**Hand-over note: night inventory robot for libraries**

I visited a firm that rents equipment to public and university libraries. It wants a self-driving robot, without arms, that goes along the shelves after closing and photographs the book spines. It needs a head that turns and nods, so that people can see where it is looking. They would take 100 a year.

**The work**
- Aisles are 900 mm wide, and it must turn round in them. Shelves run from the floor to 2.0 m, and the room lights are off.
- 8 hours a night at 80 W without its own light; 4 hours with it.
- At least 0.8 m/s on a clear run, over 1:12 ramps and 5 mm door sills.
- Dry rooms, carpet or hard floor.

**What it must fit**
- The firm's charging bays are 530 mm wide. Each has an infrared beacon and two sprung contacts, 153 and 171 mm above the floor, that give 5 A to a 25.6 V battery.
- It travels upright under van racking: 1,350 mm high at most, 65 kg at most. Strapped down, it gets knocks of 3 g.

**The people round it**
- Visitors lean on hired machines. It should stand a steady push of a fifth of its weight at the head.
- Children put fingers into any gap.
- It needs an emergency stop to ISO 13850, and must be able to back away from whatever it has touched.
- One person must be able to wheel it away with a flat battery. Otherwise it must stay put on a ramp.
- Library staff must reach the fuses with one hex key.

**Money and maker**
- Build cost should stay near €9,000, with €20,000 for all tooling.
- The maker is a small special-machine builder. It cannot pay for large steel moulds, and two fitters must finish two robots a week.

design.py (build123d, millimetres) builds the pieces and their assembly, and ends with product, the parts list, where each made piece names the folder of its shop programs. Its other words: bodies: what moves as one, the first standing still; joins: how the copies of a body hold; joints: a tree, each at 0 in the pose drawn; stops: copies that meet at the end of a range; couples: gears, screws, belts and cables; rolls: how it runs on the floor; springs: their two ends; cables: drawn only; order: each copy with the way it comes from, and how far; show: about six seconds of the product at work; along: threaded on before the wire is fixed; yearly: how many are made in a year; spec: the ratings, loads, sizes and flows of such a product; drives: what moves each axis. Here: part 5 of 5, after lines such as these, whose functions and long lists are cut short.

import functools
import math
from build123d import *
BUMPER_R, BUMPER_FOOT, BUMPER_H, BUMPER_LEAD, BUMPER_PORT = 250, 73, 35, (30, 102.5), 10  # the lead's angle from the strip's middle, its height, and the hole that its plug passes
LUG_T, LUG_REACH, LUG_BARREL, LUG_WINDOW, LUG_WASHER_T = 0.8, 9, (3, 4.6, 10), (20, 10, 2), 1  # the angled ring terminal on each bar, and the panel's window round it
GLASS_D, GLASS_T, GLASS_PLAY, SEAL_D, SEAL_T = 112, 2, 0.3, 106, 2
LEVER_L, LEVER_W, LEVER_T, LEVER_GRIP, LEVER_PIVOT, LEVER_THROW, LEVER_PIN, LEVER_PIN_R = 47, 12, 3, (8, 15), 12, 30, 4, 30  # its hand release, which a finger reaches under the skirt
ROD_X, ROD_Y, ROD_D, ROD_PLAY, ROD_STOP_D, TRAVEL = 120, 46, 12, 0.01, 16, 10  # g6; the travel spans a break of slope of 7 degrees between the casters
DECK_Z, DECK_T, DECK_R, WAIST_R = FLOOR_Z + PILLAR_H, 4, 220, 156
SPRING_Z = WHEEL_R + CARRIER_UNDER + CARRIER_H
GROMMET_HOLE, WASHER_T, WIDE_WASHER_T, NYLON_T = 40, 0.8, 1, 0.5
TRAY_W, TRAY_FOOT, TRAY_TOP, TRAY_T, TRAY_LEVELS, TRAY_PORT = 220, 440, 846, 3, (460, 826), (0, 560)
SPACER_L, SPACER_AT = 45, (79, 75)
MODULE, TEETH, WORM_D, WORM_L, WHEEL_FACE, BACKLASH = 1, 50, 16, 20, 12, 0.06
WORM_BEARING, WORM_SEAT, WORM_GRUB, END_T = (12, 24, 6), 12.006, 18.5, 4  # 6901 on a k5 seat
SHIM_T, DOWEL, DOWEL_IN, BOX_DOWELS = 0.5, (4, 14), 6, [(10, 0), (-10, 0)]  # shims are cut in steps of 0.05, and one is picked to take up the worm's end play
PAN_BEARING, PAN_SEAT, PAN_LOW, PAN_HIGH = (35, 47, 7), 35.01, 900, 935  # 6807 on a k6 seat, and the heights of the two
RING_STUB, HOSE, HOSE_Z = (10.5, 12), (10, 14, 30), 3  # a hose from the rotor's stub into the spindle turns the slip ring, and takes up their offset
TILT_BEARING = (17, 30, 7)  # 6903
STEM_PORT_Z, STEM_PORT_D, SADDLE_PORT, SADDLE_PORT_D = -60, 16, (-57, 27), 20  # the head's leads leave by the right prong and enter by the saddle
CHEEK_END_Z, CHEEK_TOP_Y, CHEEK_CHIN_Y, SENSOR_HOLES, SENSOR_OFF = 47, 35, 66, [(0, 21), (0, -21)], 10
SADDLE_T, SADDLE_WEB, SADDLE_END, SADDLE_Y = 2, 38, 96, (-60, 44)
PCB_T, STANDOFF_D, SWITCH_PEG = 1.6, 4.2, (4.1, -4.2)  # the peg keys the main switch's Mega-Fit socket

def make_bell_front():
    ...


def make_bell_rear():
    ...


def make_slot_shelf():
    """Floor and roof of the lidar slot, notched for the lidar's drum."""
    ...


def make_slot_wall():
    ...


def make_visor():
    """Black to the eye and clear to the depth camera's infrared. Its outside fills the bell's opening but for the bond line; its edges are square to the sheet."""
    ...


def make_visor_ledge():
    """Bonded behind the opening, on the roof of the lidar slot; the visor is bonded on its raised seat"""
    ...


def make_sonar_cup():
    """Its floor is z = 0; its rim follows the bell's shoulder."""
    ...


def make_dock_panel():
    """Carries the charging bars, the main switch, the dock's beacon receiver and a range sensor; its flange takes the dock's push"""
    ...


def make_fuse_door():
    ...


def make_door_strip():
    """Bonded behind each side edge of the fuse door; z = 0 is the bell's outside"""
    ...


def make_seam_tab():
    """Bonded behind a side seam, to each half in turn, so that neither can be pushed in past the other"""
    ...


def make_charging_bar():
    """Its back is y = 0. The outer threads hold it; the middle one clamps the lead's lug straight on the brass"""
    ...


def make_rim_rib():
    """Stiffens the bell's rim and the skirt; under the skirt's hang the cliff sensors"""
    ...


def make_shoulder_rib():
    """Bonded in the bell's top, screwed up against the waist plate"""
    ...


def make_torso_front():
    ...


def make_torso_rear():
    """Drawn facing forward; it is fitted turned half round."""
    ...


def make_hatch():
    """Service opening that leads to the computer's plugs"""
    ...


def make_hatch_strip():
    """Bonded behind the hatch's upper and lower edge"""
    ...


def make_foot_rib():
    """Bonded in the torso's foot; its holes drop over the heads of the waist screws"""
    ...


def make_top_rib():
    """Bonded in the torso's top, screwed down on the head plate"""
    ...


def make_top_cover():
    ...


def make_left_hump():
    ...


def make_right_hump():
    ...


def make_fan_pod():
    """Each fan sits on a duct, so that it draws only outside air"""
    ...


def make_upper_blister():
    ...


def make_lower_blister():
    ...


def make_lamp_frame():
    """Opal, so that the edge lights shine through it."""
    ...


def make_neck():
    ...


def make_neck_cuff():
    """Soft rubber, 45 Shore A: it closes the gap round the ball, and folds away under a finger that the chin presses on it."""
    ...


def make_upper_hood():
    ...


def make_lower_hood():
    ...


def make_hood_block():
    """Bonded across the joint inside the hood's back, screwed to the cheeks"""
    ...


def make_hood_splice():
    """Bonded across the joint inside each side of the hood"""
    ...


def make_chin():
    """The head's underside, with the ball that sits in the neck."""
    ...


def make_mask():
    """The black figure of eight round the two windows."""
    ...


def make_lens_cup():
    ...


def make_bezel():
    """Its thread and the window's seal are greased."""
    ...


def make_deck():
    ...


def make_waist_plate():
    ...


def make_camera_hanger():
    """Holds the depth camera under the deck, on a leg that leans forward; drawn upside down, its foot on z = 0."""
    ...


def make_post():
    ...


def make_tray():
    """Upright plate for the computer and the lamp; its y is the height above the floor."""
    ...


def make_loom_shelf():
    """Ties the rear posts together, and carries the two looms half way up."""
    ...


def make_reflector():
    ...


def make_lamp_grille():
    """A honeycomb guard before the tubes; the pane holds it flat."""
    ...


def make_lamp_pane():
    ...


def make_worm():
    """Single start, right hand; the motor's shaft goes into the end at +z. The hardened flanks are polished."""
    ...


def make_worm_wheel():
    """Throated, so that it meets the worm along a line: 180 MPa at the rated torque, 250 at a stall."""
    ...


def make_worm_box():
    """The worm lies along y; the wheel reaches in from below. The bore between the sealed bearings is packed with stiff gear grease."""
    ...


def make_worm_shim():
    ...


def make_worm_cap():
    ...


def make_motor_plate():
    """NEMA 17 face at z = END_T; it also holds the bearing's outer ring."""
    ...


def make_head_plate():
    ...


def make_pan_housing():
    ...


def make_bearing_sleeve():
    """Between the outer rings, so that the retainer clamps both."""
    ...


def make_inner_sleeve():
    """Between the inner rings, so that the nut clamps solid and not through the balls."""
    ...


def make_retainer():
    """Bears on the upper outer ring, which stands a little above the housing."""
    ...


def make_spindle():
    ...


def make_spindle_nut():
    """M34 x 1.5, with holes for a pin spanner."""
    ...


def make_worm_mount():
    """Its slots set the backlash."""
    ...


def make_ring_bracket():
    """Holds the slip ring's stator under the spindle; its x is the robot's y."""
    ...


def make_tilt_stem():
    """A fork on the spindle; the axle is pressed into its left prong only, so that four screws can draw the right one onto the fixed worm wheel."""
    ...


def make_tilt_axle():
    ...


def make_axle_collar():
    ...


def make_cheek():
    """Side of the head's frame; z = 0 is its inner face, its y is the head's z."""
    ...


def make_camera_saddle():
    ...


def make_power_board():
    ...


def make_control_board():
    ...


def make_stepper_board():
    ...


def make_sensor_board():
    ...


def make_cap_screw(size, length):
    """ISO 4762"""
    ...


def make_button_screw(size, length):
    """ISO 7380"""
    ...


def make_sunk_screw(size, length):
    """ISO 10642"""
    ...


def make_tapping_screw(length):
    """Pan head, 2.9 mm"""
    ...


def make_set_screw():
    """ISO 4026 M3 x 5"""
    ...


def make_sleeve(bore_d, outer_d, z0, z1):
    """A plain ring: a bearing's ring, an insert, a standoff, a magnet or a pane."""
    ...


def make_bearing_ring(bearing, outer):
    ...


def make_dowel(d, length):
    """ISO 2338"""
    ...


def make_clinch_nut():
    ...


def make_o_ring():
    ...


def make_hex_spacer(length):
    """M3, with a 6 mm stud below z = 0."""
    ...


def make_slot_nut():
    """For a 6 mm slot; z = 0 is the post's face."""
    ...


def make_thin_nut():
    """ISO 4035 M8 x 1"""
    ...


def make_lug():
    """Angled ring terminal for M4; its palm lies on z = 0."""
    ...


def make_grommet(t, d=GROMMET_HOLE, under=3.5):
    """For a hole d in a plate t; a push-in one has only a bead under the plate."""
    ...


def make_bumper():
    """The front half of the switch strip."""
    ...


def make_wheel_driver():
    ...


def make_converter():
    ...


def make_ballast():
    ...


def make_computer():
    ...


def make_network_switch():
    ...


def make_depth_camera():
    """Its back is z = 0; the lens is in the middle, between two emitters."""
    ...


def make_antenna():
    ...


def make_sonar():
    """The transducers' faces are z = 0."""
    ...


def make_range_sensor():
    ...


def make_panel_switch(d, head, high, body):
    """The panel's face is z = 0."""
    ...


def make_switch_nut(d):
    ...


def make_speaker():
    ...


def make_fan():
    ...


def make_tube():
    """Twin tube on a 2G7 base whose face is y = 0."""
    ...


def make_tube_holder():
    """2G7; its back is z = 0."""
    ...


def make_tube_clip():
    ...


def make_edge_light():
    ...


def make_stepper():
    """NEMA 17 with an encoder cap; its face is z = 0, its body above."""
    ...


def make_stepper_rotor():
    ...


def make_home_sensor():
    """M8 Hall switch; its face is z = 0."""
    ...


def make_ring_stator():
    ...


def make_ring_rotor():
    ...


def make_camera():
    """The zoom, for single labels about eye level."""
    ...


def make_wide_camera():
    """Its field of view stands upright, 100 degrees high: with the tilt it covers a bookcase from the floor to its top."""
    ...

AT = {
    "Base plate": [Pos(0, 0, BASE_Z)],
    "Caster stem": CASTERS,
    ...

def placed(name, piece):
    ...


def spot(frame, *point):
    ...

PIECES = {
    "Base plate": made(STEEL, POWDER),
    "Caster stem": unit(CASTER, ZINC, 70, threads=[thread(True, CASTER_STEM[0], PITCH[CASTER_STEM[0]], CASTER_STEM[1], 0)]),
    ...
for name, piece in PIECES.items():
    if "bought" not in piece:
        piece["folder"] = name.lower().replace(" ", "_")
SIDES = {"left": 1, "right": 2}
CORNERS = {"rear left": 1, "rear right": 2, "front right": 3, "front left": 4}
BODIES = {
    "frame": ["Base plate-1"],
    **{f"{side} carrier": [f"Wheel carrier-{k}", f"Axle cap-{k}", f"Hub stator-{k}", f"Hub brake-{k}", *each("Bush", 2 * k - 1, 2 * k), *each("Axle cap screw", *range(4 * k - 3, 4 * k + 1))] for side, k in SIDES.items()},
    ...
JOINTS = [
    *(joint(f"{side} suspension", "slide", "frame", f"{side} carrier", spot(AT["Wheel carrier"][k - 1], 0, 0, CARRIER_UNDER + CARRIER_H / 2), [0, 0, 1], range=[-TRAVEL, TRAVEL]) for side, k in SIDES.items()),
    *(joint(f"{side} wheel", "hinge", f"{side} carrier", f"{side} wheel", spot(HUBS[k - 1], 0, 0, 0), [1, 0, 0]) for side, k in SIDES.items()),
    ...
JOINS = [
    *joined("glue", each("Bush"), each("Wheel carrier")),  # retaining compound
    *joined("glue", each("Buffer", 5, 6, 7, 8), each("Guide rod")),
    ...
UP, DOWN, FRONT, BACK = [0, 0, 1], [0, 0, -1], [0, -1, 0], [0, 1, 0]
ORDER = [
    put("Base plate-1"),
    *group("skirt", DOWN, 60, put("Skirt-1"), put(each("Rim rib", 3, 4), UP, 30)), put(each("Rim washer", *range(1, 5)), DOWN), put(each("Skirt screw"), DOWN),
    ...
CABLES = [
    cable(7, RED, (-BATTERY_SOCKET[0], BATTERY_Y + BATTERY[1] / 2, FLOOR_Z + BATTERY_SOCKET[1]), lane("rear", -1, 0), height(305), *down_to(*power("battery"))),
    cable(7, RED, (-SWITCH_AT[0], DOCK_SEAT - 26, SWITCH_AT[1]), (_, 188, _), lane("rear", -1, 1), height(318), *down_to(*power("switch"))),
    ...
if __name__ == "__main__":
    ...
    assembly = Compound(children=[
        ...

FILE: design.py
        *placed("Rim rib", make_rim_rib()),  # Rim rib
        *placed("Rim washer", make_sleeve(4.3, 12, 0, WIDE_WASHER_T)),  # Rim washer
        *placed("Skirt screw", make_cap_screw(4, 16)),  # Skirt screw
        *placed("Deck", make_deck()),  # Deck
        *placed("Plate grommet", make_grommet(DECK_T)),  # Plate grommet
        *placed("Deck standoff", make_sleeve(3, STANDOFF_D, 0, 12)),  # Deck standoff
        *placed("Power board", make_power_board()),  # Power board
        *placed("Control board", make_control_board()),  # Control board
        *placed("Deck board screw", make_cap_screw(3, 6)),  # Deck board screw
        *placed("Wheel driver", make_wheel_driver()),  # Wheel driver
        *placed("Converter", make_converter()),  # Converter
        *placed("Unit screw", make_cap_screw(4, 6)),  # Unit screw
        *placed("Camera hanger", make_camera_hanger()),  # Camera hanger
        *placed("Hanger screw", make_button_screw(4, 6)),  # Hanger screw
        *placed("Depth camera", make_depth_camera()),  # Depth camera
        *placed("Depth camera screw", make_cap_screw(3, 6)),  # Depth camera screw
        *placed("Waist plate", make_waist_plate()),  # Waist plate
        *placed("Post", make_post()),  # Post
        *placed("Post screw", make_cap_screw(5, 16)),  # Post screw
        *placed("Slot nut", make_slot_nut()),  # Slot nut
        *placed("Loom shelf", make_loom_shelf()),  # Loom shelf
        *placed("Shelf screw", make_button_screw(4, 8)),  # Shelf screw
        *placed("Tray", make_tray()),  # Tray
        *placed("Tray screw", make_button_screw(4, 8)),  # Tray screw
        *placed("Tray grommet", make_grommet(TRAY_T)),  # Tray grommet
        *placed("Tray standoff", make_sleeve(3, STANDOFF_D, 0, 10)),  # Tray standoff
        *placed("Computer", make_computer()),  # Computer
        *placed("Computer screw", make_button_screw(4, 8)),  # Computer screw
        *placed("Network switch", make_network_switch()),  # Network switch
        *placed("Network switch screw", make_cap_screw(3, 8)),  # Network switch screw
        *placed("Ballast", make_ballast()),  # Ballast
        *placed("Ballast screw", make_cap_screw(3, 6)),  # Ballast screw
        *placed("Lamp spacer", make_hex_spacer(SPACER_L)),  # Lamp spacer
        *placed("Reflector", make_reflector()),  # Reflector
        *placed("Reflector screw", make_button_screw(3, 6)),  # Reflector screw
        *placed("Tube holder", make_tube_holder()),  # Tube holder
        *placed("Tube clip", make_tube_clip()),  # Tube clip
        *placed("Holder screw", make_button_screw(3, 6)),  # Holder screw
        *placed("Tube", make_tube()),  # Tube
        *placed("Edge light", make_edge_light()),  # Edge light
        *placed("Clinch nut", make_clinch_nut()),  # Clinch nut
        *placed("Lamp grille", make_lamp_grille()),  # Lamp grille
        *placed("Lamp pane", make_lamp_pane()),  # Lamp pane
        *placed("Pane washer", make_sleeve(3.2, 7, 0, NYLON_T)),  # Pane washer
        *placed("Pane screw", make_button_screw(3, 8)),  # Pane screw
        *placed("Head plate", make_head_plate()),  # Head plate
        *placed("Head plate screw", make_cap_screw(5, 20)),  # Head plate screw
        *placed("Pan housing", make_pan_housing()),  # Pan housing
        *placed("Housing screw", make_cap_screw(6, 14)),  # Housing screw
        *placed("Pan bearing outer", make_bearing_ring(PAN_BEARING, True)),  # Pan bearing outer
        *placed("Pan bearing inner", make_bearing_ring(PAN_BEARING, False)),  # Pan bearing inner
        *placed("Bearing sleeve", make_bearing_sleeve()),  # Bearing sleeve
        *placed("Inner sleeve", make_inner_sleeve()),  # Inner sleeve
        *placed("Retainer", make_retainer()),  # Retainer
        *placed("Retainer screw", make_button_screw(3, 8)),  # Retainer screw
        *placed("Home sensor", make_home_sensor()),  # Home sensor
        *placed("Home sensor nut", make_thin_nut()),  # Home sensor nut
        *placed("Spindle", make_spindle()),  # Spindle
        *placed("Spindle nut", make_spindle_nut()),  # Spindle nut
        *placed("Home magnet", make_sleeve(0, 6, 0, 3)),  # Home magnet
        *placed("Axle magnet", make_sleeve(0, 6, 0, 3)),  # Axle magnet
        *placed("Worm wheel", make_worm_wheel()),  # Worm wheel
        *placed("Pan wheel screw", make_cap_screw(3, 20)),  # Pan wheel screw
        *placed("Worm box", make_worm_box()),  # Worm box
        *placed("Worm", make_worm()),  # Worm
        *placed("Worm bearing inner", make_bearing_ring(WORM_BEARING, False)),  # Worm bearing inner
        *placed("Worm bearing outer", make_bearing_ring(WORM_BEARING, True)),  # Worm bearing outer
        *placed("Worm shim", make_worm_shim()),  # Worm shim
        *placed("Worm cap", make_worm_cap()),  # Worm cap
        *placed("Worm cap screw", make_cap_screw(3, 10)),  # Worm cap screw
        *placed("Motor plate", make_motor_plate()),  # Motor plate
        *placed("Motor plate screw", make_sunk_screw(3, 10)),  # Motor plate screw
        *placed("Stepper", make_stepper()),  # Stepper
        *placed("Stepper rotor", make_stepper_rotor()),  # Stepper rotor
        *placed("Stepper screw", make_button_screw(3, 8)),  # Stepper screw
        *placed("Set screw", make_set_screw()),  # Set screw
        *placed("Worm mount", make_worm_mount()),  # Worm mount
        *placed("Mount box screw", make_sunk_screw(4, 10)),  # Mount box screw
        *placed("Mount screw", make_cap_screw(4, 12)),  # Mount screw
        *placed("Ring bracket", make_ring_bracket()),  # Ring bracket
        *placed("Ring bracket screw", make_button_screw(4, 10)),  # Ring bracket screw
        *placed("Slip ring stator", make_ring_stator()),  # Slip ring stator
        *placed("Slip ring rotor", make_ring_rotor()),  # Slip ring rotor
        *placed("Ring coupling", make_sleeve(*HOSE[:2], 0, HOSE[2])),  # Ring coupling
        *placed("Slip ring screw", make_cap_screw(3, 6)),  # Slip ring screw
        *placed("Stepper board", make_stepper_board()),  # Stepper board
        *placed("Stepper board screw", make_cap_screw(3, 6)),  # Stepper board screw
        *placed("Bell front", make_bell_front()),  # Bell front
        *placed("Bell rear", make_bell_rear()),  # Bell rear
        *placed("Shoulder rib", make_shoulder_rib()),  # Shoulder rib
        *placed("Rim insert", make_sleeve(4, 5, -8, 0)),  # Rim insert
        *placed("Bell screw", make_cap_screw(4, 25)),  # Bell screw
        *placed("Waist screw", make_cap_screw(4, 12)),  # Waist screw
        *placed("Bumper", make_bumper()),  # Bumper
        *placed("Slot shelf", make_slot_shelf()),  # Slot shelf
        *placed("Slot wall", make_slot_wall()),  # Slot wall
        *placed("Visor", make_visor()),  # Visor
        *placed("Visor ledge", make_visor_ledge()),  # Visor ledge
        *placed("Sonar cup", make_sonar_cup()),  # Sonar cup
        *placed("Sonar", make_sonar()),  # Sonar
        *placed("Sonar screw", make_tapping_screw(9.5)),  # Sonar screw
        *placed("Range sensor", make_range_sensor()),  # Range sensor
        *placed("Dock panel", make_dock_panel()),  # Dock panel
        *placed("Beacon receiver", make_range_sensor()),  # Beacon receiver
        *placed("Charging bar", make_charging_bar()),  # Charging bar
        *placed("Bar washer", make_sleeve(4.3, 12, 0, WIDE_WASHER_T)),  # Bar washer
        *placed("Bar screw", make_button_screw(4, 12)),  # Bar screw
        *placed("Bar lug", make_lug()),  # Bar lug
        *placed("Lug washer", make_sleeve(4.3, 9, 0, LUG_WASHER_T)),  # Lug washer
        *placed("Lug screw", make_cap_screw(4, 8)),  # Lug screw
        *placed("Main switch", make_panel_switch(20, 18, 7, 26)),  # Main switch
        *placed("Main switch nut", make_switch_nut(20)),  # Main switch nut
        *placed("Fuse door", make_fuse_door()),  # Fuse door
        *placed("Door strip", make_door_strip()),  # Door strip
        *placed("Door insert", make_sleeve(4, 5, -8, 0)),  # Door insert
        *placed("Door screw", make_button_screw(4, 12)),  # Door screw
        *placed("Seam tab", make_seam_tab()),  # Seam tab
        *placed("Torso front", make_torso_front()),  # Torso front
        *placed("Torso rear", make_torso_rear()),  # Torso rear
        *placed("Foot rib", make_foot_rib()),  # Foot rib
        *placed("Top rib", make_top_rib()),  # Top rib
        *placed("Top rib washer", make_sleeve(4.3, 9, 0, WASHER_T)),  # Top rib washer
        *placed("Top rib screw", make_cap_screw(4, 12)),  # Top rib screw
        *placed("Lamp frame", make_lamp_frame()),  # Lamp frame
        *placed("Left hump", make_left_hump()),  # Left hump
        *placed("Right hump", make_right_hump()),  # Right hump
        *placed("Fan pod", make_fan_pod()),  # Fan pod
        *placed("Upper blister", make_upper_blister()),  # Upper blister
        *placed("Lower blister", make_lower_blister()),  # Lower blister
        *placed("Antenna", make_antenna()),  # Antenna
        *placed("Stop button", make_panel_switch(22, 40, 26, 50)),  # Stop button
        *placed("Stop button nut", make_switch_nut(22)),  # Stop button nut
        *placed("Release button", make_panel_switch(16, 14, 6, 24)),  # Release button
        *placed("Release button nut", make_switch_nut(16)),  # Release button nut
        *placed("Speaker", make_speaker()),  # Speaker
        *placed("Fan", make_fan()),  # Fan
        *placed("Fan screw", make_tapping_screw(22)),  # Fan screw
        *placed("Hatch", make_hatch()),  # Hatch
        *placed("Hatch strip", make_hatch_strip()),  # Hatch strip
        *placed("Hatch insert", make_sleeve(4, 5, -8, 0)),  # Hatch insert
        *placed("Hatch screw", make_button_screw(4, 16)),  # Hatch screw
        *placed("Top cover", make_top_cover()),  # Top cover
        *placed("Cover washer", make_sleeve(3.2, 7, 0, NYLON_T)),  # Cover washer
        *placed("Cover screw", make_button_screw(3, 20)),  # Cover screw
        *placed("Neck", make_neck()),  # Neck
        *placed("Neck cuff", make_neck_cuff()),  # Neck cuff
        *placed("Neck screw", make_cap_screw(3, 10)),  # Neck screw
        *placed("Tilt stem", make_tilt_stem()),  # Tilt stem
        *placed("Stem screw", make_cap_screw(4, 16)),  # Stem screw
        *placed("Tilt wheel screw", make_cap_screw(3, 30)),  # Tilt wheel screw
        *placed("Tilt axle", make_tilt_axle()),  # Tilt axle
        *placed("Axle collar", make_axle_collar()),  # Axle collar
        *placed("Tilt bearing inner", make_bearing_ring(TILT_BEARING, False)),  # Tilt bearing inner
        *placed("Tilt bearing outer", make_bearing_ring(TILT_BEARING, True)),  # Tilt bearing outer
        *placed("Cheek", make_cheek()),  # Cheek

        *placed("Cheek screw", make_cap_screw(4, 14)),  # Cheek screw
        *placed("Cheek dowel", make_dowel(*DOWEL)),  # Cheek dowel
        *placed("Sensor spacer", make_hex_spacer(SENSOR_OFF)),  # Sensor spacer
        *placed("Sensor board", make_sensor_board()),  # Sensor board
        *placed("Sensor board screw", make_button_screw(3, 6)),  # Sensor board screw
        *placed("Chin", make_chin()),  # Chin
        *placed("Chin insert", make_sleeve(4, 5, -8, 0)),  # Chin insert
        *placed("Chin screw", make_cap_screw(4, 40)),  # Chin screw
        *placed("Camera saddle", make_camera_saddle()),  # Camera saddle
        *placed("Saddle standoff", make_sleeve(3, STANDOFF_D, 0, 8)),  # Saddle standoff
        *placed("Saddle grommet", make_grommet(SADDLE_T, SADDLE_PORT_D)),  # Saddle grommet
        *placed("Saddle screw", make_button_screw(4, 10)),  # Saddle screw
        *placed("Camera", make_camera()),  # Camera
        *placed("Wide camera", make_wide_camera()),  # Wide camera
        *placed("Camera screw", make_button_screw(3, 6)),  # Camera screw
        *placed("Upper hood", make_upper_hood()),  # Upper hood
        *placed("Lower hood", make_lower_hood()),  # Lower hood
        *placed("Hood block", make_hood_block()),  # Hood block
        *placed("Hood splice", make_hood_splice()),  # Hood splice
        *placed("Hood screw", make_cap_screw(4, 14)),  # Hood screw
        *placed("Mask", make_mask()),  # Mask
        *placed("Lens cup", make_lens_cup()),  # Lens cup
        *placed("Cup screw", make_button_screw(4, 12)),  # Cup screw
        *placed("Window seal", make_o_ring()),  # Window seal
        *placed("Window", make_sleeve(0, GLASS_D, 0, GLASS_T)),  # Window
        *placed("Bezel", make_bezel()),  # Bezel
    ])

product = {
    "name": "Library inventory robot",
    "yearly": 100,
    "pieces": PIECES,
    "bodies": BODIES,
    "joins": JOINS,
    "joints": JOINTS,
    "stops": [{"joint": f"{side} suspension", "at": end, "between": pair} for side, k in SIDES.items()
              for end, pair in ((-TRAVEL, [f"Wheel carrier-{k}", f"Buffer-{2 * k}"]), (TRAVEL, [f"Bush-{2 * k}", f"Buffer-{2 * k + 4}"]))]
    + [{"joint": f"{side} brake release", "at": end, "between": [f"Brake lever-{k}", f"Hub brake-{k}"]} for side, k in SIDES.items() for end in (0, LEVER_THROW)],
    "springs": [{"copy": f"Spring-{n}", "from": [f"{side} carrier", spot(AT["Spring"][n - 1], 0, 0, 0)], "to": ["frame", spot(AT["Spring"][n - 1], 0, 0, DECK_Z - SPRING_Z)]}
                for side, k in SIDES.items() for n in (2 * k - 1, 2 * k)],
    "couples": [{"follows": "pan worm", "drive": "pan", "ratio": TEETH, "between": ["Worm-1", "Worm wheel-1"]},
                {"follows": "tilt worm", "drive": "tilt", "ratio": -TEETH, "between": ["Worm-2", "Worm wheel-2"]}],
    "rolls": {"along": FRONT, "wheels": [[f"{side} wheel", f"Tyre-{k}"] for side, k in SIDES.items()] + [[f"{corner} roller", f"Caster wheel-{k}"] for corner, k in CORNERS.items()]},
    # Without current the wheels' brakes hold 94 N, twice the pull of a 1:12 ramp, and the worms hold the head.
    # The far casters lift at 44 N m, 2.4 m/s2. The wheels ramp at 1.5 m/s2 and brake with their rated torque at most, which is 38 N m on the level as on a ramp; the spring brakes give 31.
    # They reach 1 m/s only forward, while the depth camera sees floor, and neither it, up to the head's height, nor the lidar sees anything for a metre;
    # else 0.2 m/s, which stops in 21 of the 34 mm by which a cliff sensor leads at the least, and close to things 0.1 m/s, which stops within the bumper.
    # The steppers run at 0.6 A, half their rating: 3 N m at speed and 4 at a stall behind the worm; when the encoder shows a stall, they back off.
    "drives": [*({"joint": f"{side} wheel", "by": [f"Hub stator-{k}", f"Hub rotor-{k}"], "rated": 5, "peak": 12, "speed": 674, "brake": True} for side, k in SIDES.items()),
               {"joint": "pan", "by": ["Stepper-1", "Stepper rotor-1"], "rated": 2, "peak": 4, "speed": 60},
               {"joint": "tilt", "by": ["Stepper-2", "Stepper rotor-2"], "rated": 2, "peak": 4, "speed": 40}],
    "cables": CABLES,
    "order": ORDER,
    "show": [{"move": {"roll": 400}, "seconds": 0.9}, {"light": True, "seconds": 0.2}, {"move": {"pan": -50, "tilt": 22}, "seconds": 0.9}, {"move": {"tilt": -22}, "seconds": 1.1},
             {"move": {"pan": 70}, "seconds": 2}, {"move": {"tilt": 22}, "seconds": 1.1}, {"move": {"pan": 0, "tilt": 0, "roll": 800}, "seconds": 1.2}],
    "spec": {"size": [2 * BUMPER_R, 2 * BUMPER_R, 1200], "grams": 55000, "volts": 25.6, "watts": 80, "run_hours": 8},
}
